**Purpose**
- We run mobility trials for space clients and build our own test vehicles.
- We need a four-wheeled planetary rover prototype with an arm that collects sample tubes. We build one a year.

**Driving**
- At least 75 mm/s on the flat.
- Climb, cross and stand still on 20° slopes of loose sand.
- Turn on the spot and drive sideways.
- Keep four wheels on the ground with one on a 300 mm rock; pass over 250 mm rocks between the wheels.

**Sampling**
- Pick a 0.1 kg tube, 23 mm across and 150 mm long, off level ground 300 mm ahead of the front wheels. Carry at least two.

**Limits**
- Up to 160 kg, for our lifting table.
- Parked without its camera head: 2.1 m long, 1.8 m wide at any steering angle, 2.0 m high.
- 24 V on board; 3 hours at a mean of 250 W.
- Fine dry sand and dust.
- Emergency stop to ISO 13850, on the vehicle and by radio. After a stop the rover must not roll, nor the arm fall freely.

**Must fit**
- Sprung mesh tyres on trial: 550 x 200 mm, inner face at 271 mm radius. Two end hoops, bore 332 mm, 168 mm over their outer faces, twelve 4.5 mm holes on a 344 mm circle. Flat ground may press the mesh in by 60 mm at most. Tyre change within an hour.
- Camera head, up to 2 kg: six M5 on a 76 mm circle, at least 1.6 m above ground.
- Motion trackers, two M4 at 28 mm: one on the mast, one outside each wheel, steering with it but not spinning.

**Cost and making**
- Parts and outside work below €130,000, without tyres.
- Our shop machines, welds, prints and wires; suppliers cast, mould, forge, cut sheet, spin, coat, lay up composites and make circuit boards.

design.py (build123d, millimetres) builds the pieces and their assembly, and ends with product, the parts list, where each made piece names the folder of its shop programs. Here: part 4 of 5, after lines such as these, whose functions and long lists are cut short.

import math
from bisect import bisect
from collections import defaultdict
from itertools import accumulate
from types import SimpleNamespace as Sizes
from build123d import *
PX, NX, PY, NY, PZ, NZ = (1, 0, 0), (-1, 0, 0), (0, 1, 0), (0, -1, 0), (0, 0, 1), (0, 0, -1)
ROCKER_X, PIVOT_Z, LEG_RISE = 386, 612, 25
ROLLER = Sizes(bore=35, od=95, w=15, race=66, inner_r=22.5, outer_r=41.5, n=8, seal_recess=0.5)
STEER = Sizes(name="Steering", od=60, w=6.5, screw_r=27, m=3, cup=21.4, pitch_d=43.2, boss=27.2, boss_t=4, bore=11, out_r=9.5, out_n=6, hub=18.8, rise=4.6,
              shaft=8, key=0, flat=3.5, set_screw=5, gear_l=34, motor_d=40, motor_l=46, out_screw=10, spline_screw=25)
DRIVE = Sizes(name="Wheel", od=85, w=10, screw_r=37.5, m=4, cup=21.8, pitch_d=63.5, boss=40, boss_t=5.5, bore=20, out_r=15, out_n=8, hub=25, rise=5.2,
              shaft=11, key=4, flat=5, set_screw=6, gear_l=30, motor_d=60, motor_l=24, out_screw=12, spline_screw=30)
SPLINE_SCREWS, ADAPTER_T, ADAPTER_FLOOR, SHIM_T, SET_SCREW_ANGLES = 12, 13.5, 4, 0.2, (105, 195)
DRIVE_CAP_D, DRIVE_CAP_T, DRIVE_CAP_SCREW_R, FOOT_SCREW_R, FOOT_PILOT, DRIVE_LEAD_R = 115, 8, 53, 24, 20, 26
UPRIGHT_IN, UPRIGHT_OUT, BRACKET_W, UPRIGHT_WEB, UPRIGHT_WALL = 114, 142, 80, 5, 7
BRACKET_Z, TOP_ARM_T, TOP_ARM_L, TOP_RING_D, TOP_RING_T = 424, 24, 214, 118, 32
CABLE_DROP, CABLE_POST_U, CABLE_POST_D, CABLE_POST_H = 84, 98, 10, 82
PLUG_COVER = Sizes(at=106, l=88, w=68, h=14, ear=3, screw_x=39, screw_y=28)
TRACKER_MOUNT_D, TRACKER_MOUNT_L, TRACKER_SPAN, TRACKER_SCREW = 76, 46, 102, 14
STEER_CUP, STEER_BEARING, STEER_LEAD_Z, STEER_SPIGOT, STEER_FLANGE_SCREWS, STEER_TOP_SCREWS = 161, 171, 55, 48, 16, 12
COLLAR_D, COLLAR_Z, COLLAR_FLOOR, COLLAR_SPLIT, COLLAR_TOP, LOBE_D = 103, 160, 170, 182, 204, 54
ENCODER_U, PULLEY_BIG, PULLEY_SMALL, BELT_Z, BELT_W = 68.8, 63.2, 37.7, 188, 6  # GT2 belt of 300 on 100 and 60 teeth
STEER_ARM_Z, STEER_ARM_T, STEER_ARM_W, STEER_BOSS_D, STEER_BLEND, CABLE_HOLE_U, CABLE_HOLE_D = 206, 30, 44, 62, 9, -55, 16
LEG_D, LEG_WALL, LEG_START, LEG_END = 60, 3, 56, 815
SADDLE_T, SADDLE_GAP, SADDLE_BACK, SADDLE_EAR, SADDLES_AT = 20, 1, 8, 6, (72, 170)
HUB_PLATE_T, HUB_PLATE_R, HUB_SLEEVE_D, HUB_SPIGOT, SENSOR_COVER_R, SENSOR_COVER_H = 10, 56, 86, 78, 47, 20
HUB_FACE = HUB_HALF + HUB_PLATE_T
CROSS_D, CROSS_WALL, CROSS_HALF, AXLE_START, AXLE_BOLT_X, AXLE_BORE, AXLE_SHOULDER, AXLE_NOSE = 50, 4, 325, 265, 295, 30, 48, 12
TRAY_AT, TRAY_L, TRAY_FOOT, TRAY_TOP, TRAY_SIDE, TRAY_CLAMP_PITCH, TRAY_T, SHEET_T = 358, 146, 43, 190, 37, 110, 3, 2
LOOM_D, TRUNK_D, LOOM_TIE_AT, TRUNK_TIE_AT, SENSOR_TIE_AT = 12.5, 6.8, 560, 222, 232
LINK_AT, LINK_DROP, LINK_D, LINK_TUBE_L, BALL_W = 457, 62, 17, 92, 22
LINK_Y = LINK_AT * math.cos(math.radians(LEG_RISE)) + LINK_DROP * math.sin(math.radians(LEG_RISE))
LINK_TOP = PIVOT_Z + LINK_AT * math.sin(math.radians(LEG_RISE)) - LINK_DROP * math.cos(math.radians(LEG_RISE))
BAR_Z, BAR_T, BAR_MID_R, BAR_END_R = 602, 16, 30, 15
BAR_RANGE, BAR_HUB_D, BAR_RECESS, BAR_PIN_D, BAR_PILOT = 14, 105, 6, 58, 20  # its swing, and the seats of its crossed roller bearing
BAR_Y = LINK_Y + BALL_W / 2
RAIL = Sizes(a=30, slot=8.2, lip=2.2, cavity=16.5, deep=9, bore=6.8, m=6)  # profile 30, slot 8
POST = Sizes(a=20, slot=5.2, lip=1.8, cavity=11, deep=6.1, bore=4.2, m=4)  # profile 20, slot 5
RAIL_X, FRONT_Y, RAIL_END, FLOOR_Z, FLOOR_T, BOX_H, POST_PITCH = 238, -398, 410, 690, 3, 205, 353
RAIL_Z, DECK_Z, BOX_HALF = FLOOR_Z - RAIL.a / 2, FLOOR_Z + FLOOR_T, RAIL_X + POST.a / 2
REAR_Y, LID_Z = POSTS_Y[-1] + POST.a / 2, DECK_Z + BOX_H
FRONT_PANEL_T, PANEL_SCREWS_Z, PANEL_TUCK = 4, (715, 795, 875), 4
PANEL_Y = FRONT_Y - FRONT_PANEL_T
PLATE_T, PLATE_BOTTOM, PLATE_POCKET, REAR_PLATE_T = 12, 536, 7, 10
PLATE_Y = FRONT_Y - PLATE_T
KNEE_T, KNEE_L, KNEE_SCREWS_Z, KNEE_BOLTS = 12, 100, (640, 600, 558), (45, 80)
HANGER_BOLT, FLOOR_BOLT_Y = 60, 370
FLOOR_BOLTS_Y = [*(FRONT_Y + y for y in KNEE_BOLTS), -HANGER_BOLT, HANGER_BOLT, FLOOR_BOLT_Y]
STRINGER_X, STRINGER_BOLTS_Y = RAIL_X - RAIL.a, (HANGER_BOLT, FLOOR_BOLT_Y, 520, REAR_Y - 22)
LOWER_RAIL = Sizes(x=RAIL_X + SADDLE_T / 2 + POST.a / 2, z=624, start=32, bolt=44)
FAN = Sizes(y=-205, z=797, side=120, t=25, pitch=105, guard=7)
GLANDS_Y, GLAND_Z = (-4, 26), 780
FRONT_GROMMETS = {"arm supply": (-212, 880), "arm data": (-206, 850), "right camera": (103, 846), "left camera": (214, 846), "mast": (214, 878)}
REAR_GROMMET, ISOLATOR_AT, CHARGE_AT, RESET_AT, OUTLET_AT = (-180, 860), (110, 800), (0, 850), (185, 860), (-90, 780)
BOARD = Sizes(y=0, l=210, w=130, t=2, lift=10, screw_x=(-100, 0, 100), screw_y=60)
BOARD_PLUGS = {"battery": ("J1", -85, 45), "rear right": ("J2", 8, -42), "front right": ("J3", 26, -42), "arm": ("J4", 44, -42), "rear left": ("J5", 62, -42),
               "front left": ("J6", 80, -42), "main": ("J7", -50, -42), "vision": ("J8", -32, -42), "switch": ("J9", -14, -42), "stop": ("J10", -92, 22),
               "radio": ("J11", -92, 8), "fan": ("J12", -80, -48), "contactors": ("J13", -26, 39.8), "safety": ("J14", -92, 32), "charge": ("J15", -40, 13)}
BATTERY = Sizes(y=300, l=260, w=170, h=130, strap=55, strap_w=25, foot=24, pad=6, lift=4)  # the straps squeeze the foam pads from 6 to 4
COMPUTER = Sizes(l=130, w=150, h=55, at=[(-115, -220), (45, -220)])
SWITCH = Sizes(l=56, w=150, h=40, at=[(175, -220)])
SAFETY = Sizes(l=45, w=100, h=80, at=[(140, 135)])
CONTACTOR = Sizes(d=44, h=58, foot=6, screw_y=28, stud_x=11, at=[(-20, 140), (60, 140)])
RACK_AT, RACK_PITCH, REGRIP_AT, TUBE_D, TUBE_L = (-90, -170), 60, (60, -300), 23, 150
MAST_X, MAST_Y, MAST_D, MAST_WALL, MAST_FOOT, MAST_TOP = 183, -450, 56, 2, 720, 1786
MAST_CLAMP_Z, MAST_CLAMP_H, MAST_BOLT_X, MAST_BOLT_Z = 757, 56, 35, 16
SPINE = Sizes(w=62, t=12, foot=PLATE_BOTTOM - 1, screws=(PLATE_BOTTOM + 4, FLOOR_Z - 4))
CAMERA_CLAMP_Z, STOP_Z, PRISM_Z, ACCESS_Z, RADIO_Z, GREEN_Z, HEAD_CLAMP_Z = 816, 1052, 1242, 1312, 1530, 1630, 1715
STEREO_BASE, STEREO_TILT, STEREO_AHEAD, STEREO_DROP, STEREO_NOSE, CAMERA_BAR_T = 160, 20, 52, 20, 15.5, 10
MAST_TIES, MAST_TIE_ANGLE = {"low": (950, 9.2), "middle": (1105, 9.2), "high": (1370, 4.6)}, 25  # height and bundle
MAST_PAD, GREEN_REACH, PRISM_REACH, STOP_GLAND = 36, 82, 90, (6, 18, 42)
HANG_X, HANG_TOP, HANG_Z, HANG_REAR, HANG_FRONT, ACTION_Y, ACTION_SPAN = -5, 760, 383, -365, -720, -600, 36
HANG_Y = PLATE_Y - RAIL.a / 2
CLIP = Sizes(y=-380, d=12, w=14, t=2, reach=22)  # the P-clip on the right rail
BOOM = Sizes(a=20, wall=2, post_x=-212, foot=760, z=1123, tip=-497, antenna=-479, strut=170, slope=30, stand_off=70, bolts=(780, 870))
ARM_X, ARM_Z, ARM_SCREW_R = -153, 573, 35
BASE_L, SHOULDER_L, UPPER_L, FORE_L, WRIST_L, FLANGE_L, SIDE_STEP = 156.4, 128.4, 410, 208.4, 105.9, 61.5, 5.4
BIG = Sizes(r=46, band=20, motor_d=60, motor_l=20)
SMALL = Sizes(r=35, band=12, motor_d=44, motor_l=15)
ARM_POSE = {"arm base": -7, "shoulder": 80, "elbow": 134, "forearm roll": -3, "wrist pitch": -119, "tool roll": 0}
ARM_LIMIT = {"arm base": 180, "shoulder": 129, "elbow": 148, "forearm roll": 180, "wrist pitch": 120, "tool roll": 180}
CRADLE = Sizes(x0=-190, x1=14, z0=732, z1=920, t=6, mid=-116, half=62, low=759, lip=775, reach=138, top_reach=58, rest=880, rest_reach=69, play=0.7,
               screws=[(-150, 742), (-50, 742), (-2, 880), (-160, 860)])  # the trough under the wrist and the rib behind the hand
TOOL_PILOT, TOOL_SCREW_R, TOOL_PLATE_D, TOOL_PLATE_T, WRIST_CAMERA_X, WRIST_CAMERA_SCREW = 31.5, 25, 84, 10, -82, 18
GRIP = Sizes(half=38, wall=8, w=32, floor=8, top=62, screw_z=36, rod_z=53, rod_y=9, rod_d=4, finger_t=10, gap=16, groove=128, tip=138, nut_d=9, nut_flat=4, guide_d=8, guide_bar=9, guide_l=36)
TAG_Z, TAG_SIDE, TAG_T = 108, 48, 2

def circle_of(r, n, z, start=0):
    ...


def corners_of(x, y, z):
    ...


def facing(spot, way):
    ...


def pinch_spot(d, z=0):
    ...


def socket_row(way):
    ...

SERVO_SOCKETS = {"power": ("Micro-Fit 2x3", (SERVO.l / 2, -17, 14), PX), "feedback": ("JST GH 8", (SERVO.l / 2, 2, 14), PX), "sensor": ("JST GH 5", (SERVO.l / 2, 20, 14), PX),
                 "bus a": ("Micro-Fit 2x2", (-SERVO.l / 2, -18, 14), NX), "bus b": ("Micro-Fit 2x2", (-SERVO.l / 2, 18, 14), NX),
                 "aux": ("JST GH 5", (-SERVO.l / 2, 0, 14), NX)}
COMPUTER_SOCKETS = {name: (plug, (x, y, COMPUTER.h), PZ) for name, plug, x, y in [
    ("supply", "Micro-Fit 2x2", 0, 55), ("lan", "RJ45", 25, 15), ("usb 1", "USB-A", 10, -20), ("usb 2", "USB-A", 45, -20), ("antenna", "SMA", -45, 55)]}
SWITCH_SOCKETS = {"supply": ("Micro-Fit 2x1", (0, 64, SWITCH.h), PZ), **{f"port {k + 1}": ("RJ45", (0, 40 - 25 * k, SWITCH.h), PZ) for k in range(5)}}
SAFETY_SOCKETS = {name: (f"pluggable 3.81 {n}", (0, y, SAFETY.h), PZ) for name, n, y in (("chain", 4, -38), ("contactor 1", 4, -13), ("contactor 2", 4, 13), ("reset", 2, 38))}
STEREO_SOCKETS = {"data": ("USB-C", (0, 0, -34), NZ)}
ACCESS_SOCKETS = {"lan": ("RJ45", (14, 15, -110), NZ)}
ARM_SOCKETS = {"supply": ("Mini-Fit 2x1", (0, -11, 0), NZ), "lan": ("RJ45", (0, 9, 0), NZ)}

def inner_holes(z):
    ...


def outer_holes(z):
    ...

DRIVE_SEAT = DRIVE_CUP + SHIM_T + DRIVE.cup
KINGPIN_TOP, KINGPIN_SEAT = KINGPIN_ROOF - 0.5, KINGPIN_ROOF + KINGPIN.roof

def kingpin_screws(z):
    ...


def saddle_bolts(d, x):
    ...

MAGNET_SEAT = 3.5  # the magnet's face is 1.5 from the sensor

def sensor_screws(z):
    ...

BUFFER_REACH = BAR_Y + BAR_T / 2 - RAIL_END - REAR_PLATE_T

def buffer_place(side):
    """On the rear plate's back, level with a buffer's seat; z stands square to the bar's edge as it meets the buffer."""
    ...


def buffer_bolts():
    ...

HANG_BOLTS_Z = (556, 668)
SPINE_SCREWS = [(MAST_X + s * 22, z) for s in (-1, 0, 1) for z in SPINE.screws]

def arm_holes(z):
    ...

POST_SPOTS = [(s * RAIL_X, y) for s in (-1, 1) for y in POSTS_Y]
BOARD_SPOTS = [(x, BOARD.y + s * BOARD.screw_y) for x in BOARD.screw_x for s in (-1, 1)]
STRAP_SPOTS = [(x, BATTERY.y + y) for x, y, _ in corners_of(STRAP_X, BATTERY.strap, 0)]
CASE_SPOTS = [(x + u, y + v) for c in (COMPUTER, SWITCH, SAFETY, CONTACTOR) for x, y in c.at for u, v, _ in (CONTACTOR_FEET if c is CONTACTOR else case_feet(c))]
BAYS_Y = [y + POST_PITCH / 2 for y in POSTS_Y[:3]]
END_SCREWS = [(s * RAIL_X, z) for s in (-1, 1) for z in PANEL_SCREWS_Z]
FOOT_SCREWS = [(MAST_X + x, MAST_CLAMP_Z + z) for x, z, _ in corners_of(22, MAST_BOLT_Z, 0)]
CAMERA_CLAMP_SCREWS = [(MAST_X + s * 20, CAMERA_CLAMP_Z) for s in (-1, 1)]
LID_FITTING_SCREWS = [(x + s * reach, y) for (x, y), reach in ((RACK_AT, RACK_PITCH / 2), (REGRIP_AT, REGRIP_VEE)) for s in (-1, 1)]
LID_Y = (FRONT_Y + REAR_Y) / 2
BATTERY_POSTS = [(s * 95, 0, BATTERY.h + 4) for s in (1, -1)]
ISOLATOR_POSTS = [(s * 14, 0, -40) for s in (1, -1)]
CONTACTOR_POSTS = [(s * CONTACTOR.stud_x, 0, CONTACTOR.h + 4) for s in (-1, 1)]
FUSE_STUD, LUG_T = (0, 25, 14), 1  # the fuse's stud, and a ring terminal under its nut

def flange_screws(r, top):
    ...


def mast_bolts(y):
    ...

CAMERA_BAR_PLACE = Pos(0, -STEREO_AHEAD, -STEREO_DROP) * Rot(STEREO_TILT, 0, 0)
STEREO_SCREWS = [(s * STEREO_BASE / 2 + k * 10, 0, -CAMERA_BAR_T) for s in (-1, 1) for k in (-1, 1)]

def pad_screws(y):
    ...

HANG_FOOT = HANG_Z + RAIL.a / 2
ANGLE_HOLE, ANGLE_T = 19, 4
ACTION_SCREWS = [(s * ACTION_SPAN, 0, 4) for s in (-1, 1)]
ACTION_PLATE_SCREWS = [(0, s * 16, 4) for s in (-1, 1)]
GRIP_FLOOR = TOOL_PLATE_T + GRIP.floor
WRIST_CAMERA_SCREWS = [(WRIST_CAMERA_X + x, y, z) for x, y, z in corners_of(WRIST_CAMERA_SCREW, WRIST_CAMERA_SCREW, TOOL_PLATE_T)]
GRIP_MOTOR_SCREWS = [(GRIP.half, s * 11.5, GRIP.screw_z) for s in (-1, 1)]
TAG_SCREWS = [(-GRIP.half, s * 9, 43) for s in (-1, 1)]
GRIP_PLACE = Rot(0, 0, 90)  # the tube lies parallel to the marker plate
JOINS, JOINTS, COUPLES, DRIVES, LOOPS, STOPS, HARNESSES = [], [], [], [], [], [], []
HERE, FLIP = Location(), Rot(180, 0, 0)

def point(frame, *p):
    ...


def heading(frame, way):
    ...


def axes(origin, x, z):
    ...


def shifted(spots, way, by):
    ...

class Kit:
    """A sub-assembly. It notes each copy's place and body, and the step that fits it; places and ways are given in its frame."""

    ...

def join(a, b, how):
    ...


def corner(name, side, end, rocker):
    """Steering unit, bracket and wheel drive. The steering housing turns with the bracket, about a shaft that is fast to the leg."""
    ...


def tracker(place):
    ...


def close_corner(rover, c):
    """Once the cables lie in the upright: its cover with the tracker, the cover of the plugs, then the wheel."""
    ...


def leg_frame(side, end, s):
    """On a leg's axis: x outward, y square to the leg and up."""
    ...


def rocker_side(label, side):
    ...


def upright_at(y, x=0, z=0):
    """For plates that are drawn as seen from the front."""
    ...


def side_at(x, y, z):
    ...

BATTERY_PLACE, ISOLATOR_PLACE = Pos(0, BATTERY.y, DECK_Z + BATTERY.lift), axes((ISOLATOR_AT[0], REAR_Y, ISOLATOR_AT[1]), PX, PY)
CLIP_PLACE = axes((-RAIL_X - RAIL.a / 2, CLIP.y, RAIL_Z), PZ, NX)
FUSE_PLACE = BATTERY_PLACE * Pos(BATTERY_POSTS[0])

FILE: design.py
def box():
    k = Kit("box")
    floor = k.put("Floor", Pos(0, 0, FLOOR_Z))
    k.several("Post", [Pos(*p, DECK_Z) for p in POST_SPOTS], PZ)
    k.button(5, 14, [(*p, FLOOR_Z) for p in POST_SPOTS], NZ)
    k.several("Stringer", [axes((s * STRINGER_X, STRINGER_BOLTS_Y[0] - RAIL.a / 2, DECK_Z + RAIL.a / 2), PZ, PY) for s in (-1, 1)], PZ)
    bolts = [(s * STRINGER_X, y, FLOOR_Z) for s in (-1, 1) for y in STRINGER_BOLTS_Y]
    k.screw(6, 45, bolts, NZ, lock=None)
    k.nuts(6, k.washers("Heavy washer M6", shifted(bolts, PZ, FLOOR_T + RAIL.a), PZ), PZ)
    k.several("Board standoff", [Pos(*p, DECK_Z) for p in BOARD_SPOTS], PZ)
    k.button(3, 8, [(*p, FLOOR_Z) for p in BOARD_SPOTS], NZ)
    for piece, spot in zip(("Main computer", "Vision computer", "Network switch", "Safety relay", "Contactor", "Contactor"), COMPUTER.at + SWITCH.at + SAFETY.at + CONTACTOR.at):
        k.put(piece, Pos(*spot, DECK_Z), PZ)
    k.button(4, 10, [(*p, FLOOR_Z) for p in CASE_SPOTS], NZ, lock="nylon patch")
    for pad in k.several("Battery pad", [Pos(0, BATTERY.y + s * BATTERY.strap, DECK_Z) for s in (-1, 1)], PZ):
        join(pad, floor, "glue")
    return k


def chassis(k):
    k.fit(box())
    sides = [s * RAIL_X for s in (-1, 1)]
    k.several("Rail", [axes((x, FRONT_Y, RAIL_Z), PZ, PY) for x in sides], NZ)
    k.screw(6, 45, [(x, FLOOR_BOLT_Y, DECK_Z) for x in sides], PZ, lock=None)
    k.nuts(6, k.washers("Heavy washer M6", [(x, FLOOR_BOLT_Y, FLOOR_Z - RAIL.a) for x in sides], NZ), NZ)
    k.several("Knee", [side_at(x, FRONT_Y, 0) for x in sides], NZ)
    hangers = k.several("Hanger", [axes((x, 0, PIVOT_Z), PZ, PX) for x in sides], NZ)
    k.screw(6, 45, [(x, y, DECK_Z) for x in sides for y in FLOOR_BOLTS_Y[:-1]], PZ)
    k.put("Slot nut M6", CLIP_PLACE * Rot(0, 0, 90), NY)
    k.put("Cable clip", CLIP_PLACE, NX)
    k.button(6, 12, [point(CLIP_PLACE, 0, 0, 2 * CLIP.t)], NX)
    front = Kit("front plate and mast spine")
    front.put("Front plate", upright_at(FRONT_Y))
    front.put("Mast spine", upright_at(FRONT_Y + SPINE.t), PY)
    front.screw(4, 18, [(x, FRONT_Y + SPINE.t, z) for x, z in SPINE_SCREWS], PY)
    k.fit(front, NY)
    k.screw(8, 30, [(x, PLATE_Y, RAIL_Z) for x in sides], NY)
    k.screw(6, 25, [(x, PLATE_Y, z) for x in sides for z in KNEE_SCREWS_Z], NY)
    k.put("Rear plate", axes((0, RAIL_END, 0), NX, PY), PY)
    k.screw(8, 30, [(x, RAIL_END + REAR_PLATE_T, RAIL_Z) for x in sides], PY)
    for s in (-1, 1):
        x, z, out = s * LOWER_RAIL.x, LOWER_RAIL.z, (s, 0, 0)
        k.put("Lower rail", axes((x, LOWER_RAIL.start, z), PX, PY), out)
        k.screw(5, 20, [(x, RAIL_END + REAR_PLATE_T, z)], PY)
        k.button(5, 35, [(x + s * POST.a / 2, LOWER_RAIL.bolt, z)], out)
    k.several("Buffer bracket", [buffer_place(s) * side_at(0, 0, 0) for s in (-1, 1)], PY)
    k.screw(8, 25, buffer_bolts(), NY)
    for seat in map(buffer_place, (-1, 1)):
        k.put("Rubber buffer", seat * Pos(0, BUFFER_REACH, 0), heading(seat, NZ))

    beam = Kit("cross tube and axles")
    tube = beam.put("Cross tube", axes((0, 0, PIVOT_Z), PZ, PX))
    for s in (-1, 1):
        join(beam.put("Rocker axle", axes((s * ROCKER_X, 0, PIVOT_Z), PZ, (s, 0, 0)), (s, 0, 0), 80), tube, "glue")
    beam.screw(6, 60, [(s * AXLE_BOLT_X, 0, PIVOT_Z + CROSS_D / 2) for s in (-1, 1)], PZ, lock=None)
    beam.nuts(6, [(s * AXLE_BOLT_X, 0, PIVOT_Z - CROSS_D / 2) for s in (-1, 1)], NZ)
    k.fit(beam, NZ)
    for half in hangers + k.several("Hanger cap", [axes((x, 0, PIVOT_Z), NZ, PX) for x in sides], NZ):
        join(half, tube, "clamp")
    k.screw(6, 45, [(x, y, PIVOT_Z - CROSS_D / 2 - SADDLE_BACK) for x in sides for _, y, _ in saddle_bolts(CROSS_D, 0)], NZ)

    k.several("Panel gasket", [Pos(x, y - e * (POST_PITCH - POST.a) / 2, DECK_Z) * Rot(0, 0, 90 - 90 * e) for x in sides for y in BAYS_Y for e in (-1, 1)], PZ, 220)
    for x, y, piece in [(sides[0], BAYS_Y[0], "Fan panel"), (sides[1], BAYS_Y[0], "Side panel"), *[(x, y, p) for x in sides for y, p in zip(BAYS_Y[1:], ("Gland panel", "Side panel"))]]:
        k.put(piece, side_at(x, y, DECK_Z), PZ, 220)
    k.frame = side_at(-RAIL_X, FAN.y, FAN.z)
    k.put("Fan", Pos(0, 0, SHEET_T / 2), PZ, 20)
    k.unit([(piece, Pos(0, 0, -SHEET_T / 2) * FLIP) for piece in ("Fan guard", "Filter mat")], NZ)
    k.screw(4, 40, corners_of(FAN.pitch / 2, FAN.pitch / 2, -SHEET_T / 2 - FAN.guard), NZ, lock=None)
    k.nuts(4, corners_of(FAN.pitch / 2, FAN.pitch / 2, SHEET_T / 2 + FAN.t), PZ)
    k.frame, k.glands = HERE, {}
    for s in (-1, 1):
        spots = [(s * (RAIL_X + SHEET_T / 2), y, GLAND_Z) for y in GLANDS_Y]
        k.glands[s, -1], k.glands[s, 1] = k.several("Cable gland", [facing(p, (s, 0, 0)) for p in spots], (s, 0, 0))
        k.several("Gland nut", [facing(p, (-s, 0, 0)) for p in shifted(spots, (-s, 0, 0), SHEET_T)], (-s, 0, 0))
    for y, way, piece, back in ((FRONT_Y, NY, "Front panel", FRONT_Y), (REAR_Y, PY, "Rear panel", REAR_Y + FRONT_PANEL_T)):
        for z in PANEL_SCREWS_Z:
            k.several("Slot nut M4", [axes((x, y, z), PZ, way) for x in sides], PZ, 220)
        k.put(piece, upright_at(back), way)
        k.button(4, 10, k.washers("Washer M4", shifted([(x, y, z) for x, z in END_SCREWS], way, FRONT_PANEL_T), way), way)
    k.several("Grommet", [upright_at(FRONT_Y, *p) for p in FRONT_GROMMETS.values()], NY)
    k.put("Grommet", upright_at(REAR_Y + FRONT_PANEL_T, *REAR_GROMMET), PY)
    k.frame = axes((OUTLET_AT[0], REAR_Y + FRONT_PANEL_T, OUTLET_AT[1]), PX, PY)
    k.unit([("Fan guard", HERE), ("Filter mat", HERE)], PZ)
    k.screw(4, 18, corners_of(FAN.pitch / 2, FAN.pitch / 2, FAN.guard), PZ, lock=None)
    k.nuts(4, corners_of(FAN.pitch / 2, FAN.pitch / 2, -FRONT_PANEL_T), NZ)
    k.frame = HERE
    for piece, (x, z) in (("Isolator", ISOLATOR_AT), ("Charging socket", CHARGE_AT), ("Reset button", RESET_AT)):
        k.put(piece, axes((x, REAR_Y, z), PX, PY), NY)
        k.put("Panel nut", facing((x, REAR_Y + FRONT_PANEL_T, z), PY), PY)
    k.put("Socket cap", facing((CHARGE_AT[0], REAR_Y, CHARGE_AT[1]), PY), PY)
    k.put("Power board", Pos(0, BOARD.y, DECK_Z + BOARD.lift), PZ, 220)
    k.button(3, 6, [(*p, DECK_Z + BOARD.lift + BOARD.t) for p in BOARD_SPOTS], PZ)
    k.put("Battery", BATTERY_PLACE, PZ, 220)
    k.several("Battery strap", [upright_at(BATTERY.y + s * BATTERY.strap, 0, DECK_Z) for s in (-1, 1)], PZ, 220)
    k.button(5, 14, [(*p, FLOOR_Z) for p in STRAP_SPOTS], NZ, lock=None)
    k.nuts(5, [(*p, DECK_Z + SHEET_T) for p in STRAP_SPOTS], PZ)
    k.put("Terminal fuse", FUSE_PLACE, PZ)
    on_battery = [point(BATTERY_PLACE, *p) for p in BATTERY_POSTS] + [point(FUSE_PLACE, *FUSE_STUD)]
    on_contactors = [point(Pos(*spot, DECK_Z), *p) for spot in CONTACTOR.at for p in CONTACTOR_POSTS]
    for studs, way in ((on_battery + on_contactors, PZ), ([point(ISOLATOR_PLACE, *p) for p in ISOLATOR_POSTS], NY)):
        k.several("Terminal nut M6", [facing(p, way) for p in shifted(studs, way, LUG_T)], way, 14)


def differential(k):
    pivot = axes((0, BAR_Y + BAR_T, BAR_Z), PX, NY)
    k.frame, k.body = HERE, "frame"
    k.put("Bar pin", facing((0, RAIL_END + REAR_PLATE_T, BAR_Z), PY), PY)
    bar = Kit("bar and bearings", pivot, "differential")
    name = bar.put("Differential bar")
    seat = Pos(0, 0, BAR_T - BAR_RECESS)
    bar.unit([("Output bearing inner ring", seat, "frame"), ("Output bearing outer ring", seat)], PZ)
    bar.screw(4, 25, outer_holes(BAR_T - BAR_RECESS + ROLLER.w), PZ)
    k.fit(bar, PY)
    k.screw(4, 40, [(x, RAIL_END, BAR_Z + z) for x, z, _ in inner_holes(0)], NY)
    k.hinge("differential", "frame", "differential", [-BAR_RANGE, BAR_RANGE], (0, BAR_Y, BAR_Z), PY, holds_by="load")
    STOPS.extend({"joint": "differential", "at": s * BAR_RANGE, "between": [name, f"Rubber buffer-{n}"]} for s, n in ((1, 1), (-1, 2)))
    for side, label in ((-1, "right"), (1, "left")):
        x, mid, rocker = side * ROCKER_X, (LINK_TOP + BAR_Z) / 2, f"{label} rocker"
        top, low = axes((x, LINK_Y, LINK_TOP), NZ, PX), axes((x, LINK_Y, BAR_Z), PZ, PY)
        link = Kit(f"{label} link and rod ends", HERE, f"{label} link")
        link.put("Link tube", Pos(x, LINK_Y, mid))
        for place, way, holder in ((top, PZ, rocker), (low, NZ, "differential")):
            link.put("Jam nut M10", facing((x, LINK_Y, mid + way[2] * LINK_TUBE_L / 2), way), way)
            link.unit([("Rod end", place), ("Rod end ball", place, holder)], way)
        k.fit(link, (0, -math.cos(math.radians(LEG_RISE)), -math.sin(math.radians(LEG_RISE))), 60)
        k.body = rocker
        k.screw(8, 60, [(x + side * 24, LINK_Y, LINK_TOP)], (side, 0, 0), lock=None)
        k.nuts(8, [(x - side * 24, LINK_Y, LINK_TOP)], (-side, 0, 0))
        k.screw(8, 35, [(x, LINK_Y - BALL_W / 2, BAR_Z)], NY, body="differential")
        JOINTS.append({"name": link.body, "type": "ball", "on": rocker, "moves": link.body, "at": [x, LINK_Y, LINK_TOP], "axis": list(PZ),
                       "range": {"tilt": [-20, 20], "lean": [-20, 20], "turn": [-5, 5]}})
        LOOPS.append({"between": [link.body, "differential"], "type": "ball", "at": [x, LINK_Y, BAR_Z], "axis": list(PY)})


STEREO_EYES = [axes((s * STEREO_BASE / 2, -STEREO_NOSE, 14.5), PX, NY) for s in (-1, 1)]


def mast_fitting(name, piece, z, turn=HERE):
    k = Kit(name, Pos(MAST_X, MAST_Y, z) * turn)
    k.ring = k.put(piece)
    return k


def mast(rover):
    stereo = mast_fitting("stereo bench", "Camera clamp", CAMERA_CLAMP_Z)
    fittings = [(stereo, stereo.frame, [0])]
    stereo.frame = stereo.frame * CAMERA_BAR_PLACE
    stereo.put("Camera bar", HERE, NZ)
    stereo.tapping(4.2, 19, [(s * 10, 0, -CAMERA_BAR_T) for s in (-1, 1)], NZ)
    stereo.several("Stereo camera", STEREO_EYES, PZ)
    stereo.screw(3, 16, STEREO_SCREWS, NZ)
    stereo.several("Lens", STEREO_EYES, NY)
    for piece, z, turn in (("Stop box", STOP_Z, FLIP), ("Access point", ACCESS_Z, HERE), ("Radio", RADIO_Z, HERE)):
        k = mast_fitting(f"{piece.lower()} and clip", "Stop clip" if piece == "Stop box" else "Mast clip", z, turn)
        button = [("Emergency stop button", facing((0, MAST_PAD + 36, 0), PY))] if piece == "Stop box" else []
        k.unit([(piece, Pos(0, MAST_PAD, 0)), *button], PY)
        k.button(4, 10, pad_screws(MAST_PAD - 4), NY, lock="nylon patch")
        fittings.append((k, k.frame, [0]))
    k = mast_fitting("prism and bracket", "Prism bracket", PRISM_Z)
    k.put("Survey prism", Pos(0, -PRISM_REACH, 26), PZ)
    k.screw(6, 20, k.washers("Large washer M6", [(0, -PRISM_REACH, 14)], NZ, 40), NZ, 40)
    fittings.append((k, k.frame, [0]))
    k = mast_fitting("mast tracker", "Mast tracker mount", GREEN_Z)
    k.unit(tracker(axes((0, -GREEN_REACH, 0), PX, NY)), NY)
    k.screw(4, 10, [(0, 4 - GREEN_REACH, s * TRACKER_SCREW) for s in (-1, 1)], PY, 130, lock="nylon patch")
    fittings.append((k, k.frame, [-22, 22]))
    k = mast_fitting("head clamp", "Head clamp", HEAD_CLAMP_Z)
    fittings.append((k, k.frame, [-22, 22]))

    foot = Pos(MAST_X, MAST_Y, MAST_FOOT)
    m = Kit("mast and fittings", foot)
    tube = m.put("Mast")
    join(m.put("Mast plug", HERE, NZ), tube, "glue")
    for k, place, pinches in sorted(fittings, key=lambda f: f[1].position.Z):
        m.frame = HERE
        m.fit(k, PZ, MAST_TOP - place.position.Z + 120)
        m.frame = place
        m.tapping(4.2, 19, [pinch_spot(MAST_D, z) for z in pinches], NY)
        join(k.ring, tube, "clamp")
    m.frame = foot
    rover.mast_ties = {name: m.tie("Radio tie" if name == "high" else "Mast tie", Pos(0, 0, z - MAST_FOOT) * Rot(0, 0, MAST_TIE_ANGLE), tube) for name, (z, _) in MAST_TIES.items()}
    m.put("Mast flange", Pos(0, 0, MAST_TOP - MAST_FOOT) * Rot(0, 0, 120), PZ)  # with it off, the fittings slide off the top
    for spot, inward in flange_screws(MAST_D / 2, MAST_TOP - MAST_FOOT):
        m.button(4, 8, [spot], tuple(-Vector(inward)))

    rover.frame, rover.body = HERE, "frame"
    clamp = Pos(MAST_X, MAST_Y, MAST_CLAMP_Z)
    join(rover.put("Mast foot", clamp, NY), tube, "clamp")
    rover.screw(6, 25, [(x, FRONT_Y + SPINE.t, z) for x, z in FOOT_SCREWS], PY)
    rover.fit(m, NY, 150)
    join(rover.put("Mast foot cap", clamp, NZ, 90), tube, "clamp")
    rover.screw(5, 30, [point(clamp, *p) for p in mast_bolts(-20)], NY)
    rover.tapping(4.2, 19, [(x, FRONT_Y, z) for x, z in CAMERA_CLAMP_SCREWS], PY, 60, singly=True)


def camera_frame(rover):
    h = RAIL.a / 2
    k = Kit("camera frame", Pos(HANG_X, HANG_Y, HANG_FOOT))
    k.put("Hanging beam", axes((0, HANG_FRONT - HANG_Y, -h), PZ, PY))
    shelf = Pos(0, ACTION_Y - HANG_Y, 0)
    for y in sorted([s * (h + ANGLE_HOLE) for s in (-1, 1)] + [point(shelf, *p)[1] for p in ACTION_PLATE_SCREWS]):
        k.put("Slot nut M6", axes((0, y, 0), PY, PZ), PY, 80 - y)
    k.put("Hanging post", HERE, PZ)
    for s in (-1, 1):
        k.put("Slot nut M6", axes((0, s * h, ANGLE_HOLE), PZ, (0, s, 0)), PZ, 380)
        k.put("Angle bracket", Pos(0, s * h, 0) * Rot(0, 0, 90 - 90 * s), (0, s, 0))
        k.screw(6, 12, [(0, s * (h + ANGLE_HOLE), ANGLE_T)], PZ)
        k.screw(6, 12, [(0, s * (h + ANGLE_T), ANGLE_HOLE)], (0, s, 0))
    for z in HANG_BOLTS_Z:
        k.put("Slot nut M6", axes((0, h, z - HANG_FOOT), PZ, PY), PZ, 240)
    k.frame = k.frame * shelf
    k.put("Camera plate", HERE, PZ)
    k.screw(6, 12, ACTION_PLATE_SCREWS, PZ)
    k.several("Action camera", [Pos(s * ACTION_SPAN, 0, 0) * Rot(0, 0, 90 - 90 * s) for s in (-1, 1)], NZ)
    k.screw(6, 12, ACTION_SCREWS, PZ, lock="nylon patch")
    rover.fit(k, NY)
    rover.screw(6, 20, [(HANG_X, FRONT_Y, z) for z in HANG_BOLTS_Z], PY, 60, singly=True)


BOOM_Y = REAR_Y + FRONT_PANEL_T + BOOM.stand_off + BOOM.a / 2


def antenna_boom(rover):
    h, slope = BOOM.a / 2, math.radians(BOOM.slope)
    k = Kit("antenna boom", Pos(0, BOOM_Y, 0))
    post = k.put("Boom post", Pos(BOOM.post_x, 0, BOOM.foot))
    boom = k.put("Boom", axes((BOOM.post_x, 0, BOOM.z), PZ, NX), PZ)
    strut = k.put("Boom strut", axes((BOOM.post_x - h, 0, BOOM.z - h - BOOM.strut * math.tan(slope)), (math.sin(slope), 0, math.cos(slope)), (-math.cos(slope), 0, math.sin(slope))), PY)
    for pair in ((post, boom), (post, strut), (boom, strut)):
        join(*pair, "weld")  # TIG
    k.put("Ground plane", Pos(BOOM.antenna, 0, BOOM.z + h), PZ)
    k.put("Satellite antenna", Pos(BOOM.antenna, 0, BOOM.z + h + SHEET_T), PZ)
    k.screw(5, 12, [(BOOM.antenna, 0, BOOM.z + h - BOOM.wall)], NZ, 40, lock="nylon patch")
    rover.several("Boom spacer", [facing((BOOM.post_x, BOOM_Y - h, z), NY) for z in BOOM.bolts], PY)
    rover.fit(k, PY)
    rover.screw(6, 85, [(BOOM.post_x, BOOM_Y - h + BOOM.wall, z) for z in BOOM.bolts], PY, 110, lock=None)
    for z in BOOM.bolts:
        rover.nuts(6, [(BOOM.post_x, REAR_Y, z)], NY, 40)


ARM_FOOT = upright_at(PLATE_Y, ARM_X, ARM_Z)


def arm(rover):
    """The arm comes as one unit. Each link's z runs to the next joint."""
    parts, link, body = [("Arm base", ARM_FOOT)], ARM_FOOT, "frame"
    sideways = Rot(0, 90, 0)
    counts, rover.links = defaultdict(int), [(link, None, "Arm base-1")]
    for name, size, seat, step, piece in (
            ("arm base", BIG, Pos(0, 0, BASE_L - BIG.band), Pos(0, 0, BASE_L), "Shoulder link"),
            ("shoulder", BIG, Pos(SIDE_STEP, 0, SHOULDER_L) * sideways, Pos(SIDE_STEP, 0, SHOULDER_L), "Upper arm"),
            ("elbow", BIG, Pos(0, 0, UPPER_L) * sideways, Pos(0, 0, UPPER_L), "Forearm"),
            ("forearm roll", SMALL, Pos(-SIDE_STEP, 0, FORE_L - SMALL.band), Pos(-SIDE_STEP, 0, FORE_L), "Wrist link"),
            ("wrist pitch", SMALL, Pos(0, 0, WRIST_L) * sideways, Pos(0, 0, WRIST_L), "Hand link"),
            ("tool roll", SMALL, Pos(0, 0, WRIST_L - SMALL.band), Pos(0, 0, WRIST_L), "Tool flange")):
        pitches, moved, word = name in ("shoulder", "elbow", "wrist pitch"), piece.lower(), "Large" if size is BIG else "Small"
        case_on, output_on = (moved, body) if name == "elbow" else (body, moved)
        parts += [(f"{word} actuator", link * seat, case_on), (f"{word} actuator output", link * seat, output_on)]
        counts[word] += 1
        angle, limit = ARM_POSE[name], ARM_LIMIT[name]
        link = link * step * (Rot(-angle, 0, 0) if pitches else Rot(0, 0, angle))
        Kit(name, link).hinge(name, body, moved, [-limit - angle, limit - angle], axis=NX if pitches else PZ)
        rated, peak = (32, 74) if size is BIG else (13, 34)
        DRIVES.append({"joint": name, "by": [f"{word} actuator-{counts[word]}", f"{word} actuator output-{counts[word]}"], "rated": rated, "peak": peak, "speed": 50, "brake": False})
        parts.append((piece, link, moved))
        rover.links.append((link, *DRIVES[-1]["by"][::-1 if case_on == moved else 1]))
        body = moved
    k = Kit("arm and gripper")
    k.unit(parts)
    k.frame = ARM_FOOT
    join(k.put("Base collar", Pos(0, 0, 12.5), NZ, 80), "Arm base-1", "glue")
    k.frame, k.body = rover.links[-2][0], "hand link"
    k.tie("Wrist band", Pos(0, 0, WRIST_L - SMALL.band + 4.6), rover.links[-1][1])

    g, top = GRIP, TOOL_PLATE_T
    k.frame, k.body = link * Pos(0, 0, FLANGE_L), body
    plate = k.put("Tool plate", HERE, PZ, 30)
    join(k.put("Tool dowel", Pos(TOOL_SCREW_R, 0, top - 16.5), PZ, 30), plate, "press")
    k.screw(6, 12, circle_of(TOOL_SCREW_R, 4, top - 6.5, 45), PZ, 30)
    k.put("Wrist camera", Pos(WRIST_CAMERA_X, 0, 0), NZ, 20)
    k.screw(3, 12, shifted(WRIST_CAMERA_SCREWS, NZ, 4), PZ, 30)
    k.put("Lens", Pos(WRIST_CAMERA_X, 0, top + 2), PZ, 20)
    k.frame = k.frame * GRIP_PLACE
    frame = k.put("Gripper frame", HERE, PZ, 30)
    k.screw(4, 12, [(s * 10, 0, GRIP_FLOOR - 4.5) for s in (-1, 1)], PZ, 60)
    nut_places, jaws = {}, Kit("fingers", k.frame)
    for s, label in ((1, "left finger"), (-1, "right finger")):
        place = axes((s * g.gap / 2, 0, 0), (0, s, 0), (s, 0, 0))
        jaw, nut_places[label] = Kit(f"{label} and sleeve", k.frame * place, label), place * Pos(0, g.screw_z, 0)
        finger = jaw.put("Finger")
        join(jaw.put("Guide sleeve", Pos(g.rod_y, g.rod_z, g.finger_t), NZ), finger, "press")
        jaws.fit(jaw, NX if s < 0 else None)
        JOINTS.append({"name": label, "type": "slide", "on": body, "moves": label, "at": point(k.frame, 0, 0, g.screw_z), "axis": heading(k.frame, (s, 0, 0)),
                       "range": [-g.gap / 2, g.half - g.wall - g.finger_t - g.gap / 2]})
    k.fit(jaws, PZ, 45)
    for rod in k.several("Guide rod", [facing((-g.half, s * g.rod_y, g.rod_z), PX) for s in (-1, 1)], PX, 80):
        join(rod, frame, "press")  # in one wall; in the other it is bedded in retaining compound
    end = axes((g.half, 0, g.screw_z), NZ, PX)
    # The screw goes in with both nuts on it, as neither would pass the other's thread.
    motor, spindle, *nuts = k.unit([("Gripper motor", end), ("Lead screw", end, "lead screw"), *(("Lead nut", place, label) for label, place in nut_places.items())], PX, 80)
    k.screw(3, 8, shifted(GRIP_MOTOR_SCREWS, PX, 2), PX)
    for label, place in nut_places.items():
        k.put("Set screw M4x6", place * facing((g.nut_flat + 6, 0, g.finger_t / 2), PX), heading(place, PX), 16, label)
    k.put("Marker plate", axes((-g.half, 0, 0), NY, NX), NX, 20)
    k.button(3, 8, shifted(TAG_SCREWS, NX, TAG_T), NX)
    k.hinge("lead screw", body, "lead screw", at=(0, 0, g.screw_z), axis=PX)
    COUPLES.append({"follows": "lead screw", "drive": "left finger", "ratio": 360, "between": [spindle, nuts[0]], "unit": True})
    COUPLES.append({"follows": "right finger", "drive": "lead screw", "ratio": 1 / 360, "between": [nuts[1], spindle], "unit": True})
    DRIVES.append({"joint": "left finger", "by": [motor, spindle], "rated": 35, "peak": 50, "speed": 5, "brake": False})  # at the grooves; the screw locks itself

    rover.frame, rover.body = HERE, "frame"
    rover.put("Wrist cradle", upright_at(PANEL_Y), NY)
    rover.screw(4, 18, rover.washers("Washer M4", [(x, PANEL_Y - CRADLE.t, z) for x, z in CRADLE.screws], NY), NY, lock=None)
    rover.nuts(4, [(x, FRONT_Y, z) for x, z in CRADLE.screws], PY)
    rover.fit(k)
    rover.steps[-1]["path"] = [[0, -14, 26], [0, -200, 0]]  # over the cradle's lip
    rover.screw(6, 25, [(x, FRONT_Y, z) for x, z, _ in arm_holes(0)], PY)
    return link


def lid(rover):
    k = Kit("lid and rack")
    k.put("Lid", upright_at(LID_Y, 0, LID_Z))
    k.put("Tube rack", Pos(*RACK_AT, LID_Z + SHEET_T), PZ)
    k.put("Regrip bracket", Pos(*REGRIP_AT, LID_Z + SHEET_T), PZ)
    k.tapping(4.2, 13, [(*p, LID_Z) for p in LID_FITTING_SCREWS], NZ)
    rover.frame, rover.body = HERE, "frame"
    rover.fit(k)
    rover.steps[-1]["path"] = [[0, 0, 125], [600, 0, 0]]
    rover.button(5, 12, [(*p, LID_Z + SHEET_T) for p in POST_SPOTS], PZ)


def build():
    rover = Kit("rover")
    chassis(rover)
    rover.rockers, rover.corners = {}, {}
    for side, label in ((-1, "right"), (1, "left")):
        rover.rockers[side] = r = rocker_side(label, side)
        rover.frame, rover.body = r.hub, "frame"
        rover.fit(r, PZ, 150)
        rover.put("Axle lock nut", Pos(0, 0, HUB_FACE), PZ)  # tightened to 50 N m on the inner rings and their spacer, and locked by its set screw
        nose = Pos(0, 0, HUB_FACE + AXLE_NOSE)
        join(plug := rover.put("Magnet plug", nose, PZ), f"Rocker axle-{len(rover.rockers)}", "glue")
        join(rover.put("Magnet", nose * Pos(0, 0, MAGNET_SEAT), PZ), plug, "glue")
        rover.frame, rover.body = r.hub * Pos(0, 0, HUB_FACE), r.body
        rover.put("Pivot cover", HERE, PZ)
        rover.screw(4, 12, circle_of(SENSOR_COVER_R, 3, 3, 30), PZ)
        r.encoder = rover.put("Rocker encoder", Pos(0, 0, SENSOR_COVER_H), PZ)
        rover.tapping(2.9, 9.5, sensor_screws(SENSOR_COVER_H + 3), PZ)
    differential(rover)
    for side, label in ((-1, "right"), (1, "left")):
        for end, word in ((-1, "front"), (1, "rear")):
            rover.corners[side, end] = c = corner(f"{word} {label}", side, end, f"{label} rocker")
            rover.frame, rover.body = c.head, f"{label} rocker"
            rover.fit(c, NZ, 30)
            rover.screw(8, 25, rover.washers("Washer M8", kingpin_screws(KINGPIN_SEAT), PZ), PZ, 40, grade="10.9")
            c.last = rover.put("Cable bush", facing((CABLE_HOLE_U, 0, STEER_ARM_Z + STEER_ARM_T / 2), PY), (0, side * end, 0), 40)
            join(c.last, rover.rockers[side].legs[end].steering_arm, "press")
    mast(rover)
    rover.wrist = arm(rover)
    camera_frame(rover)
    antenna_boom(rover)
    for c in rover.corners.values():
        close_corner(rover, c)
    lid(rover)
    return rover


# ---------------------------------------------------------------- wiring

# Rails, all from the battery (24 V, 40 Ah) through its terminal fuse (30 A, on silicone AWG12), the isolator and the main fuse F1 (25 A); 19.5 A with everything at its rating:
#   +24V  main computer (J7, 3 A fuse), vision computer (J8, 3 A), switch (J9, 2 A), stop circuit and converters (2 A); the charger feeds it at J15 (10 A)
#   VMOT  behind the two contactors (J13) and the precharge: four legs (J2, J3, J5, J6; 5 A fuses, 2.3 A rated, 5.6 A for seconds) and the arm (J4, 7.5 A fuse, 6.5 A at most)
#   +12V  U1, 1 A: fan (J12)
#   +5V   U2, 1 A: radio stop receiver (J11)
# On each leg the trunk feeds two servo drives with VMOT and CAN. Through the corner loom the lower one runs the wheel motor with its brake,
# Hall sensors and encoder, and the upper one the steering motor and the steering encoder. The rear wheels' drives also read the rocker encoders.
# Each motor has a power cable and a feedback cable; the screen of each ends on a pin of its own at the drive.
# The stop button (J10) and the radio each open both channels of the safety relay (J14), which drops both contactors; without VMOT the wheel brakes close,
# and the arm, which has no brakes, sinks against its shorted windings. Only the reset button closes them again, and not if a mirror contact shows one welded.
# The arm drives its own joints, and feeds the gripper motor and the wrist camera through its slip rings and a limiter of 1 A in its tool flange.

SCREEN = [("SCREEN", "clear", 0)]
PHASE_CORES = [(net, colour, 2.5) for net, colour in (("U", "brown"), ("V", "black"), ("W", "white"))]
BRAKE_CORES = [("BRAKE+", "orange", 0.3), ("BRAKE-", "grey", 0.3)]
FEEDBACK_CORES = [(*core, 0.05) for core in (("+5V", "red"), ("0V", "blue"), ("HALL_1", "yellow"), ("HALL_2", "green"), ("HALL_3", "grey"), ("ENC_A", "pink"), ("ENC_B", "violet"))] + SCREEN
SENSOR_CORES = [("+5V", "red", 0.03), ("0V", "blue", 0.03), ("CLOCK", "yellow", 0.01), ("DATA", "green", 0.01)] + SCREEN
WHEEL_CABLE, STEER_CABLE, FEEDBACK_CABLE = ("5x0.34 screened robot cable", 6), ("3x0.34 screened robot cable", 5), ("7x0.08 screened robot cable", 4.2)
SENSOR_CABLE, BUS_CABLE = ("4x0.08 screened robot cable", 3), ("4x0.75 robot cable, twisted pairs", TRUNK_D)
TRUNK_INSIDE = {"front right": 350, "rear right": 330, "front left": 240, "rear left": 255}
PATCH_CABLE = ("Cat6 slim patch cable", 4.5)


def harness(name, after, ends, runs, **more):
    HARNESSES.append({"name": name, "after": after, "ends": ends, "runs": runs, **more})

def socket(copy, frame, entry, **more):
    plug, spot, way = entry
    return {"on": copy, "by": plug, "at": point(frame, *spot), "out": heading(frame, way), "row": heading(frame, socket_row(way)), **more}


def lead(copy, frame, spot, way, by="lead", **more):
    return {"on": copy, "by": by, "at": point(frame, *spot), "out": heading(frame, way), **more}


def outlet(name, **more):
    return {"board": "Power board-1", "ref": BOARD_PLUGS[name][0], "keyed": "marker sleeve", **more}


def tie(copy, frame, spot, way, how="tie"):
    return {how: copy, "at": point(frame, *spot), "along": heading(frame, way)}


def strapped(band, tube, bundle):
    return tie(*band, ((tube + bundle) / 2, 0, 0), PZ, "by")


def led(frame, *spots):
    return [point(frame, *p) for p in spots]


def cable(kind, start, end, cores=(), prefix="", skip=0, **more):
    """Pin to pin; at its far end it skips the pins that another cable takes."""
    rows = [[prefix + core[0], str(k), str(k + skip), *core[1:]] for k, core in enumerate(cores, 1) if core]
    return {"kind": kind[0], "d": kind[1], "from": start, "to": end, **({"cores": rows} if rows else {}), **more}


def supply_cores(name, amps, bus=True):
    return [("+24V_" + name.upper().replace(" ", "_"), "red", amps), ("GND", "black", amps)] + [("CANH", "yellow", 0.05), ("CANL", "blue", 0.05)] * bus


def loose(cores, size=""):
    return [[net, f"a.{k + 1}", f"b.{k + 1}", f"{size} {colour}".strip(), amps] for k, (net, colour, amps) in enumerate(cores)]


def corner_loom(c, leg, side, end):
    """Each motor's cables are led out as it is fitted. All plugs pass the holes, whose slit bushes go in afterwards: a corner is tested, and comes off, with its loom whole."""
    out, later = side * end, {"after": c.last, "keyed": "marker sleeve"}

    def inline(name, way, other):
        spot = (PLUG_COVER.at + 34, 8 if name == "power" else -8, UPRIGHT_IN + UPRIGHT_WEB + 3.6)
        return socket(c.upright, c.axle, (SERVO_SOCKETS[name][0], spot, way), mates=f"{c.label} {other}.{name}", after=c.arm_bush["by"])

    def wheel_cables(start, end):
        return [cable(WHEEL_CABLE, start + "power", end or "power", PHASE_CORES + BRAKE_CORES + SCREEN, "WHEEL_"),
                cable(FEEDBACK_CABLE, start + "feedback", end or "feedback", FEEDBACK_CORES, "WHEEL_FB_", 6 if end else 0)]

    motor_end = (DRIVE_LEAD_R, 0, DRIVE_SEAT + DRIVE.w + ADAPTER_T + DRIVE.gear_l + DRIVE.motor_l)
    harness(f"{c.label} motor lead", c.drive.motor_fitted, {"motor": lead(c.drive.motor, c.axle, motor_end, PZ), **{name: inline(name, NX, "loom") for name in ("power", "feedback")}},
            [["motor", 27, "cap"], *(["cap", length, *led(c.centre, (122, s, 29), (134, 3 * s, 40), (138, 5 * s, 58)), name] for name, length, s in (("power", 131, -1), ("feedback", 135, 1)))],
            holds={"cap": c.drive.bush}, cables=wheel_cables("", "motor"))
    harness(f"{c.label} loom", c.motor_fitted, {
        **{name: inline(name, PX, "motor lead") for name in ("power", "feedback")},
        "steering": lead(c.motor, c.head, (STEER.motor_d / 2, 0, STEER_LEAD_Z), PX),
        "encoder": lead(c.encoder, c.head, (ENCODER_U - 5, 0, COLLAR_Z - 26), NZ, "JST GH 5", row=heading(c.head, PY), keyed="marker sleeve"),
        **{f"{drive} {name}": socket(*servo, SERVO_SOCKETS[name], **later) for drive, servo in zip(("lower", "upper"), leg.servos) for name in ("power", "feedback")},
        "sensor": socket(*leg.servos[1], SERVO_SOCKETS["sensor"], **later),
    }, [
        ["power", 73, "fork"], ["feedback", 80, "fork"],
        ["fork", 250, *led(c.centre, (126, 0, 268), (128, 0, 340), (116, 0, 376), (92, 0, 404)), "arm", 77, "post"],
        ["steering", 12, "wall", 85, *led(c.head, (50, 0, STEER_LEAD_Z), (76, 0, 65)), "post"],
        ["encoder", 145, *led(c.head, (60, -12 * out, 100), (62, -24 * out, 72), (76, -14 * out, 58)), "post"],
        # The loop stands high, to give the length that the whole steering range takes
        {"via": ["post", 430, *led(c.head, (84, 42 * out, 175), (48, 66 * out, 262), (-20, 84 * out, 290), (-56, 76 * out, 240)), "bush"], "cover": "ties"},
        {"via": ["bush", 210, "leg"], "cover": "ties"},
        ["leg", 170 if out > 0 else 155, "lower power"], ["leg", 165, "lower feedback"],
        ["leg", 215 if out > 0 else 190, "upper power"], ["leg", 205, "upper feedback"], ["leg", 194 if out > 0 else 224, "sensor"],
    ], holds={
        "fork": {"at": point(c.centre, 124, 0, 220), "along": list(PZ), "after": c.arm_bush["by"]},
        "arm": c.arm_bush,
        "wall": c.wall_bush,
        "post": {**tie(c.post, c.head, (CABLE_POST_U - (CABLE_POST_D + LOOM_D) / 2, 0, TOP_ARM_T + CABLE_POST_H - 8), PZ), "after": c.arm_bush["by"]},
        "bush": {**tie(c.last, c.head, (CABLE_HOLE_U, 0, STEER_ARM_Z + STEER_ARM_T / 2), PY, "by"), "after": c.last},
        "leg": {**strapped(leg.ties[0], LEG_D, LOOM_D), "after": c.last},
    }, cables=[*wheel_cables("lower ", None), cable(STEER_CABLE, "upper power", "steering", PHASE_CORES + [None, None] + SCREEN, "STEER_"),
               cable(FEEDBACK_CABLE, "upper feedback", "steering", FEEDBACK_CORES, "STEER_FB_", 6), cable(SENSOR_CABLE, "sensor", "encoder", SENSOR_CORES, "ANGLE_")])


def leg_wiring(rover, side, end):
    c, rocker = rover.corners[side, end], rover.rockers[side]
    leg, cores = rocker.legs[end], supply_cores(c.label, 2.3)
    corner_loom(c, leg, side, end)
    low, high = sorted(("bus a", "bus b"), key=lambda name: point(leg.servos[0][1], *SERVO_SOCKETS[name][1])[2])
    gland_y, (_, x, y) = GLANDS_Y[end > 0], BOARD_PLUGS[c.label]
    harness(f"{c.label} trunk", c.last, {"a": outlet(c.label), "b": socket(*leg.servos[0], SERVO_SOCKETS[low], fitted_in_place=True, keyed="marker sleeve")},
            [["a", TRUNK_INSIDE[c.label], [x + side * 50, (y + 3 * gland_y) / 4, GLAND_Z + 14 - 10 * end], "gland", 270 if end > 0 else 285, "leg", 92, "b"]],
            holds={"gland": tie(rover.glands[side, end], HERE, (side * (RAIL_X + 12), gland_y, GLAND_Z), PX, "by"),
                   "leg": strapped(leg.ties[1], LEG_D, TRUNK_D)}, cables=[cable(BUS_CABLE, "a", "b", cores)])
    harness(f"{c.label} jumper", c.last, {name: socket(*servo, SERVO_SOCKETS[high], keyed="marker sleeve") for name, servo in zip("ab", leg.servos)},
            [{"via": ["a", 100, "b"], "cover": "twisted"}], wires=loose(cores, "AWG20"))
    if end > 0:
        harness(f"{rocker.body} sensor", c.last, {"a": socket(*leg.servos[0], SERVO_SOCKETS["aux"], keyed="marker sleeve"),
                                                  "b": lead(rocker.encoder, rocker.hub, (0, 15, HUB_FACE + SENSOR_COVER_H + 7), PY)},
                [["b", 275, point(leg_frame(side, end, 80), 62, 62, 0), point(leg_frame(side, end, 165), 30, 58, 0), "leg", 100, "a"]],
                holds={"leg": strapped(leg.ties[2], LEG_D, SENSOR_CABLE[1])}, cables=[cable(SENSOR_CABLE, "a", "b", SENSOR_CORES, "ROCKER_")])


def body_wiring(rover):
    copies = {"main": "Main computer-1", "vision": "Vision computer-1", "switch": "Network switch-1"}
    units = {name: (copies[name], Pos(*p, DECK_Z)) for name, p in zip(copies, COMPUTER.at + SWITCH.at)}
    port = lambda n: socket(*units["switch"], SWITCH_SOCKETS[f"port {n}"])
    after, top = "Battery strap-1", DECK_Z + COMPUTER.h

    stud = lambda copy, frame, spot, way, axis: lead(copy, frame, spot, way, "ring M6", row=list(axis))
    harness("battery", after, {"board": outlet("battery"), "minus": stud("Battery-1", BATTERY_PLACE, BATTERY_POSTS[1], NY, PZ),
                               "switched": stud("Isolator-1", ISOLATOR_PLACE, ISOLATOR_POSTS[1], NX, NY)},
            [["board", 315, [-92, 130, 835], "minus"], ["board", 330, [-62, 130, 835], "top", 420, [-20, 560, 815], "switched"]],
            holds={"top": {"by": "tape", "on": "Battery-1", "at": point(BATTERY_PLACE, -45, 0, BATTERY.h + 4.5), "along": list(PY)}},
            wires=[["GND", "board.1", "minus.1", "AWG12 black silicone", 19.5], ["BAT+", "board.2", "switched.1", "AWG12 red silicone", 19.5]])
    harness("isolator feed", after, {"a": stud("Terminal fuse-1", FUSE_PLACE, FUSE_STUD, PY, PZ), "b": stud("Isolator-1", ISOLATOR_PLACE, ISOLATOR_POSTS[0], PX, NY)},
            [["a", 350, [170, 570, 815], "b"]], wires=loose([("CELLS+", "red silicone", 19.5)], "AWG12"))
    harness("charging lead", after, {"a": outlet("charge"), "b": lead("Charging socket-1", HERE, (CHARGE_AT[0], REAR_Y - 22, CHARGE_AT[1]), NY, "solder", row=list(PX), pitch=7)},
            [{"via": ["a", 360, [-42, 110, 835], "top", 370, "b"], "cover": "twisted"}], wires=loose([("GND", "black silicone", 8), ("CHARGE+", "red silicone", 8)], "AWG16"),
            holds={"top": {"by": "tape", "on": "Battery-1", "at": point(BATTERY_PLACE, -15, 0, BATTERY.h + 5.2), "along": list(PY)}})

    contactors = [(f"Contactor-{n + 1}", Pos(*spot, DECK_Z)) for n, spot in enumerate(CONTACTOR.at)]
    terminal = lambda name: socket("Safety relay-1", Pos(*SAFETY.at[0], DECK_Z), SAFETY_SOCKETS[name], keyed="coding pins")
    harness("contactor feed", after, {"board": outlet("contactors"), "in": stud(*contactors[0], CONTACTOR_POSTS[0], NY, PZ), "out": stud(*contactors[1], CONTACTOR_POSTS[1], NY, PZ)},
            [["board", 115, "in"], ["board", 165, "out"]], wires=[["+24V", "board.1", "in.1", "AWG12 red silicone", 16], ["LINK", "board.2", "out.1", "AWG12 orange silicone", 16]])
    harness("contactor bridge", after, {"a": stud(*contactors[0], CONTACTOR_POSTS[1], PY, PZ), "b": stud(*contactors[1], CONTACTOR_POSTS[0], PY, PZ)},
            [["a", 83, "b"]], wires=loose([("BRIDGE", "red silicone", 16)], "AWG12"))
    harness("stop chain", after, {"a": outlet("safety"), "b": terminal("chain")}, [{"via": ["a", 365, [20, 70, 850], "b"], "cover": "twisted"}],
            wires=loose([("+24V_AUX", "red", 0.25), ("GND", "black", 0.25), ("CHAIN_A", "grey", 0.04), ("CHAIN_B", "pink", 0.04)], "AWG24"))
    for n, contactor in enumerate(contactors, 1):
        coil = [(f"COIL_{n}+", "red", 0.09), (f"COIL_{n}-", "black", 0.09), (f"MIRROR_{n}A", "white", 0.01), (f"MIRROR_{n}B", "blue", 0.01)]
        harness(f"contactor {n} coil", after, {"a": terminal(f"contactor {n}"), "b": lead(*contactor, (0, -16 if n == 1 else 16, CONTACTOR.h), PZ)},
                [{"via": ["a", 215 if n == 1 else 115, "b"], "cover": "twisted"}], wires=loose(coil, "AWG22"))
    harness("reset lead", after, {"a": terminal("reset"), "b": lead("Reset button-1", HERE, (RESET_AT[0], REAR_Y - 40, RESET_AT[1]), NY)},
            [{"via": ["a", 290, "floor", 315, "b"], "cover": "twisted"}], wires=loose([("RESET_A", "blue", 0.01), ("RESET_B", "white", 0.01)], "AWG22"),
            holds={"floor": {"by": "tape", "on": "Floor-1", "at": [174, 400, DECK_Z + 1.8], "along": list(PY)}})
    for name, table, amps, length in (("main", COMPUTER_SOCKETS, 1.3, 190), ("vision", COMPUTER_SOCKETS, 1.3, 220), ("switch", SWITCH_SOCKETS, 0.5, 280)):
        far = socket(*units[name], table["supply"], keyed="marker sleeve")
        harness(f"{name} supply", after, {"a": outlet(name), "b": far},
                [{"via": ["a", length, [(BOARD_PLUGS[name][1] + far["at"][0]) / 2, -112, top + (52 if name == "vision" else 36)], "b"], "cover": "twisted"}],
                wires=loose(supply_cores(name, amps, name == "main"), "AWG22"))
    for n, name, length in ((1, "vision", 175), (2, "main", 370)):
        near = socket(*units[name], COMPUTER_SOCKETS["lan"])
        harness(f"{name} patch lead", after, {"a": near, "b": port(n)}, [["a", length, [(near["at"][0] + port(n)["at"][0]) / 2, port(n)["at"][1] - 10, top + 30 + 38 * n], "b"]],
                cables=[cable(PATCH_CABLE, "a", "b")])
    harness("fan lead", after, {"a": outlet("fan"), "b": lead("Fan-1", HERE, (FAN.t / 2 - RAIL_X, FAN.y + FAN.side / 2, FAN.z - 30), PY)},
            [{"via": ["a", 220, "b"], "cover": "twisted"}], wires=loose([("+12V", "red", 0.35), ("GND", "black", 0.35)], "AWG24"))

    after = "@antenna boom"
    grommet = lambda name, dx=0, reach=22: [[FRONT_GROMMETS[name][0] + dx, FRONT_Y + y, FRONT_GROMMETS[name][1]] for y in (reach, -FRONT_PANEL_T / 2)]
    bench = Pos(MAST_X, MAST_Y, CAMERA_CLAMP_Z) * CAMERA_BAR_PLACE
    for n, name, length in ((1, "right camera", 285), (2, "left camera", 345)):
        harness(name, after, {"a": socket(*units["vision"], COMPUTER_SOCKETS[f"usb {n}"]), "b": socket(f"Stereo camera-{n}", bench * STEREO_EYES[n - 1], STEREO_SOCKETS["data"])},
                [["a", length, *grommet(name), "b"]], cables=[cable(("USB cable", 4), "a", "b", amps=0.6)])

    clip = point(CLIP_PLACE, CLIP.reach, 0, CLIP.d / 2 + CLIP.t)
    harness("arm cables", after, {"board": outlet("arm"), "switch": {**port(3), "fitted_in_place": True},
                                  **{name: socket("Arm base-1", ARM_FOOT, entry, fitted_in_place=True) for name, entry in ARM_SOCKETS.items()}},
            [["board", 510, [10, -90, 830], [-170, -265, 876], "upper", 320, *grommet("arm supply"), [-232, -434, 850], [-256, -432, 760], "clip"],
             ["switch", 540, [130, -245, 850], [-150, -280, 850], "lower", 305, *grommet("arm data"), [-200, -446, 815], [-222, -452, 735], "clip"],
             {"via": ["clip", 300, [-262, -290, 660], [-225, -255, 600], "fork"], "cover": "ties"}, ["fork", 83, "supply"], ["fork", 68, "lan"]],
            holds={"clip": {"by": "Cable clip-1", "at": clip, "along": list(PY)}, "fork": {"at": [ARM_X, FRONT_Y + 75, ARM_Z], "along": list(PY)},
                   **{hold: {"by": "tape", "on": "Fan panel-1", "at": [4.4 - RAIL_X, FRONT_Y + 76, FRONT_GROMMETS[name][1]], "along": list(PY)}
                      for hold, name in (("upper", "arm supply"), ("lower", "arm data"))}},
            cables=[cable(("2x1.0 cable", 6.5), "board", "supply", supply_cores("arm", 6.5, False)), cable(("Cat6 blue patch cable", 5.5), "switch", "lan")])

    pad = lambda z, turn=HERE: Pos(MAST_X, MAST_Y, z) * turn * Pos(0, MAST_PAD, 0)
    chain = [("STOP_A", "yellow", 0.04), ("STOP_B", "green", 0.04)]
    harness("mast loom", after, {"stop plug": outlet("stop"), "radio plug": outlet("radio", fitted_in_place=True), "switch": {**port(4), "fitted_in_place": True},
                                 "button": lead("Stop box-1", pad(STOP_Z, FLIP), STOP_GLAND, PZ), "radio": lead("Radio-1", pad(RADIO_Z), (22, 23, -70), PX),
                                 "access point": socket("Access point-1", pad(ACCESS_Z), ACCESS_SOCKETS["lan"])},
            [["stop plug", 225, [-130, 10, 752], "floor"], ["radio plug", 210, [-130, -8, 745], "floor"],
             {"via": ["floor", 420, [-190, -310, 700], "front", 340, [120, -330, 730], [196, -326, 830], "wall"], "cover": "ties"}, ["switch", 195, "wall"],
             ["wall", 128, grommet("mast")[1], "low"], ["low", 115, [214, -472, 982], "button"], {"via": ["low", 165, "middle"], "cover": "ties"}, ["middle", 90, "access point"], ["middle", 280, "high", 120, "radio"]],
            holds={"floor": {"by": "tape", "on": "Floor-1", "at": [-196, -110, DECK_Z + 4], "along": list(PY)},
                   "front": {"by": "tape", "on": "Floor-1", "at": [0, -340, DECK_Z + 4], "along": list(PX)},
                   "wall": {"at": grommet("mast")[0], "along": list(PY)},
                   **{name: strapped(band, MAST_D, MAST_TIES[name][1]) for name, band in rover.mast_ties.items()}},
            cables=[cable(("4x0.25 cable", 4.2), "stop plug", "button", [("+24V_AUX", "brown", 0.04), ("+24V_AUX", "white", 0.04), *chain]),
                    cable(("6x0.25 cable", 4.6), "radio plug", "radio", [("+5V", "red", 0.2), ("GND", "black", 0.2), *chain, ("CHAIN_A", "grey", 0.04), ("CHAIN_B", "pink", 0.04)]),
                    cable(PATCH_CABLE, "switch", "access point", amps=0.3)])

    x, z = REAR_GROMMET
    harness("antenna lead", after, {"a": socket(*units["main"], COMPUTER_SOCKETS["antenna"]), "b": lead("Satellite antenna-1", HERE, (BOOM.antenna + 19, BOOM_Y, BOOM.z + 18), PX)},
            [["a", 475, [-170, -110, 812], [-178, 20, 745], "floor", 685, [-176, 450, 740], [x, REAR_Y - 30, z], [x, REAR_Y + 4, z], [x - 8, BOOM_Y - 20, z + 30], "post", 300,
              [BOOM.post_x + 20, BOOM_Y, BOOM.z + 14], "boom", 145, "b"]],
            holds={"floor": {"by": "tape", "on": "Floor-1", "at": [-174, 240, DECK_Z + 1.6], "along": list(PY)},
                   "post": tie("Boom post-1", HERE, (BOOM.post_x + BOOM.a / 2 + 1.6, BOOM_Y, 990), PZ),
                   "boom": tie("Boom-1", HERE, (BOOM.post_x - 110, BOOM_Y, BOOM.z + BOOM.a / 2 + 1.6), PX)}, cables=[cable(("coax RG174", 2.8), "a", "b")])
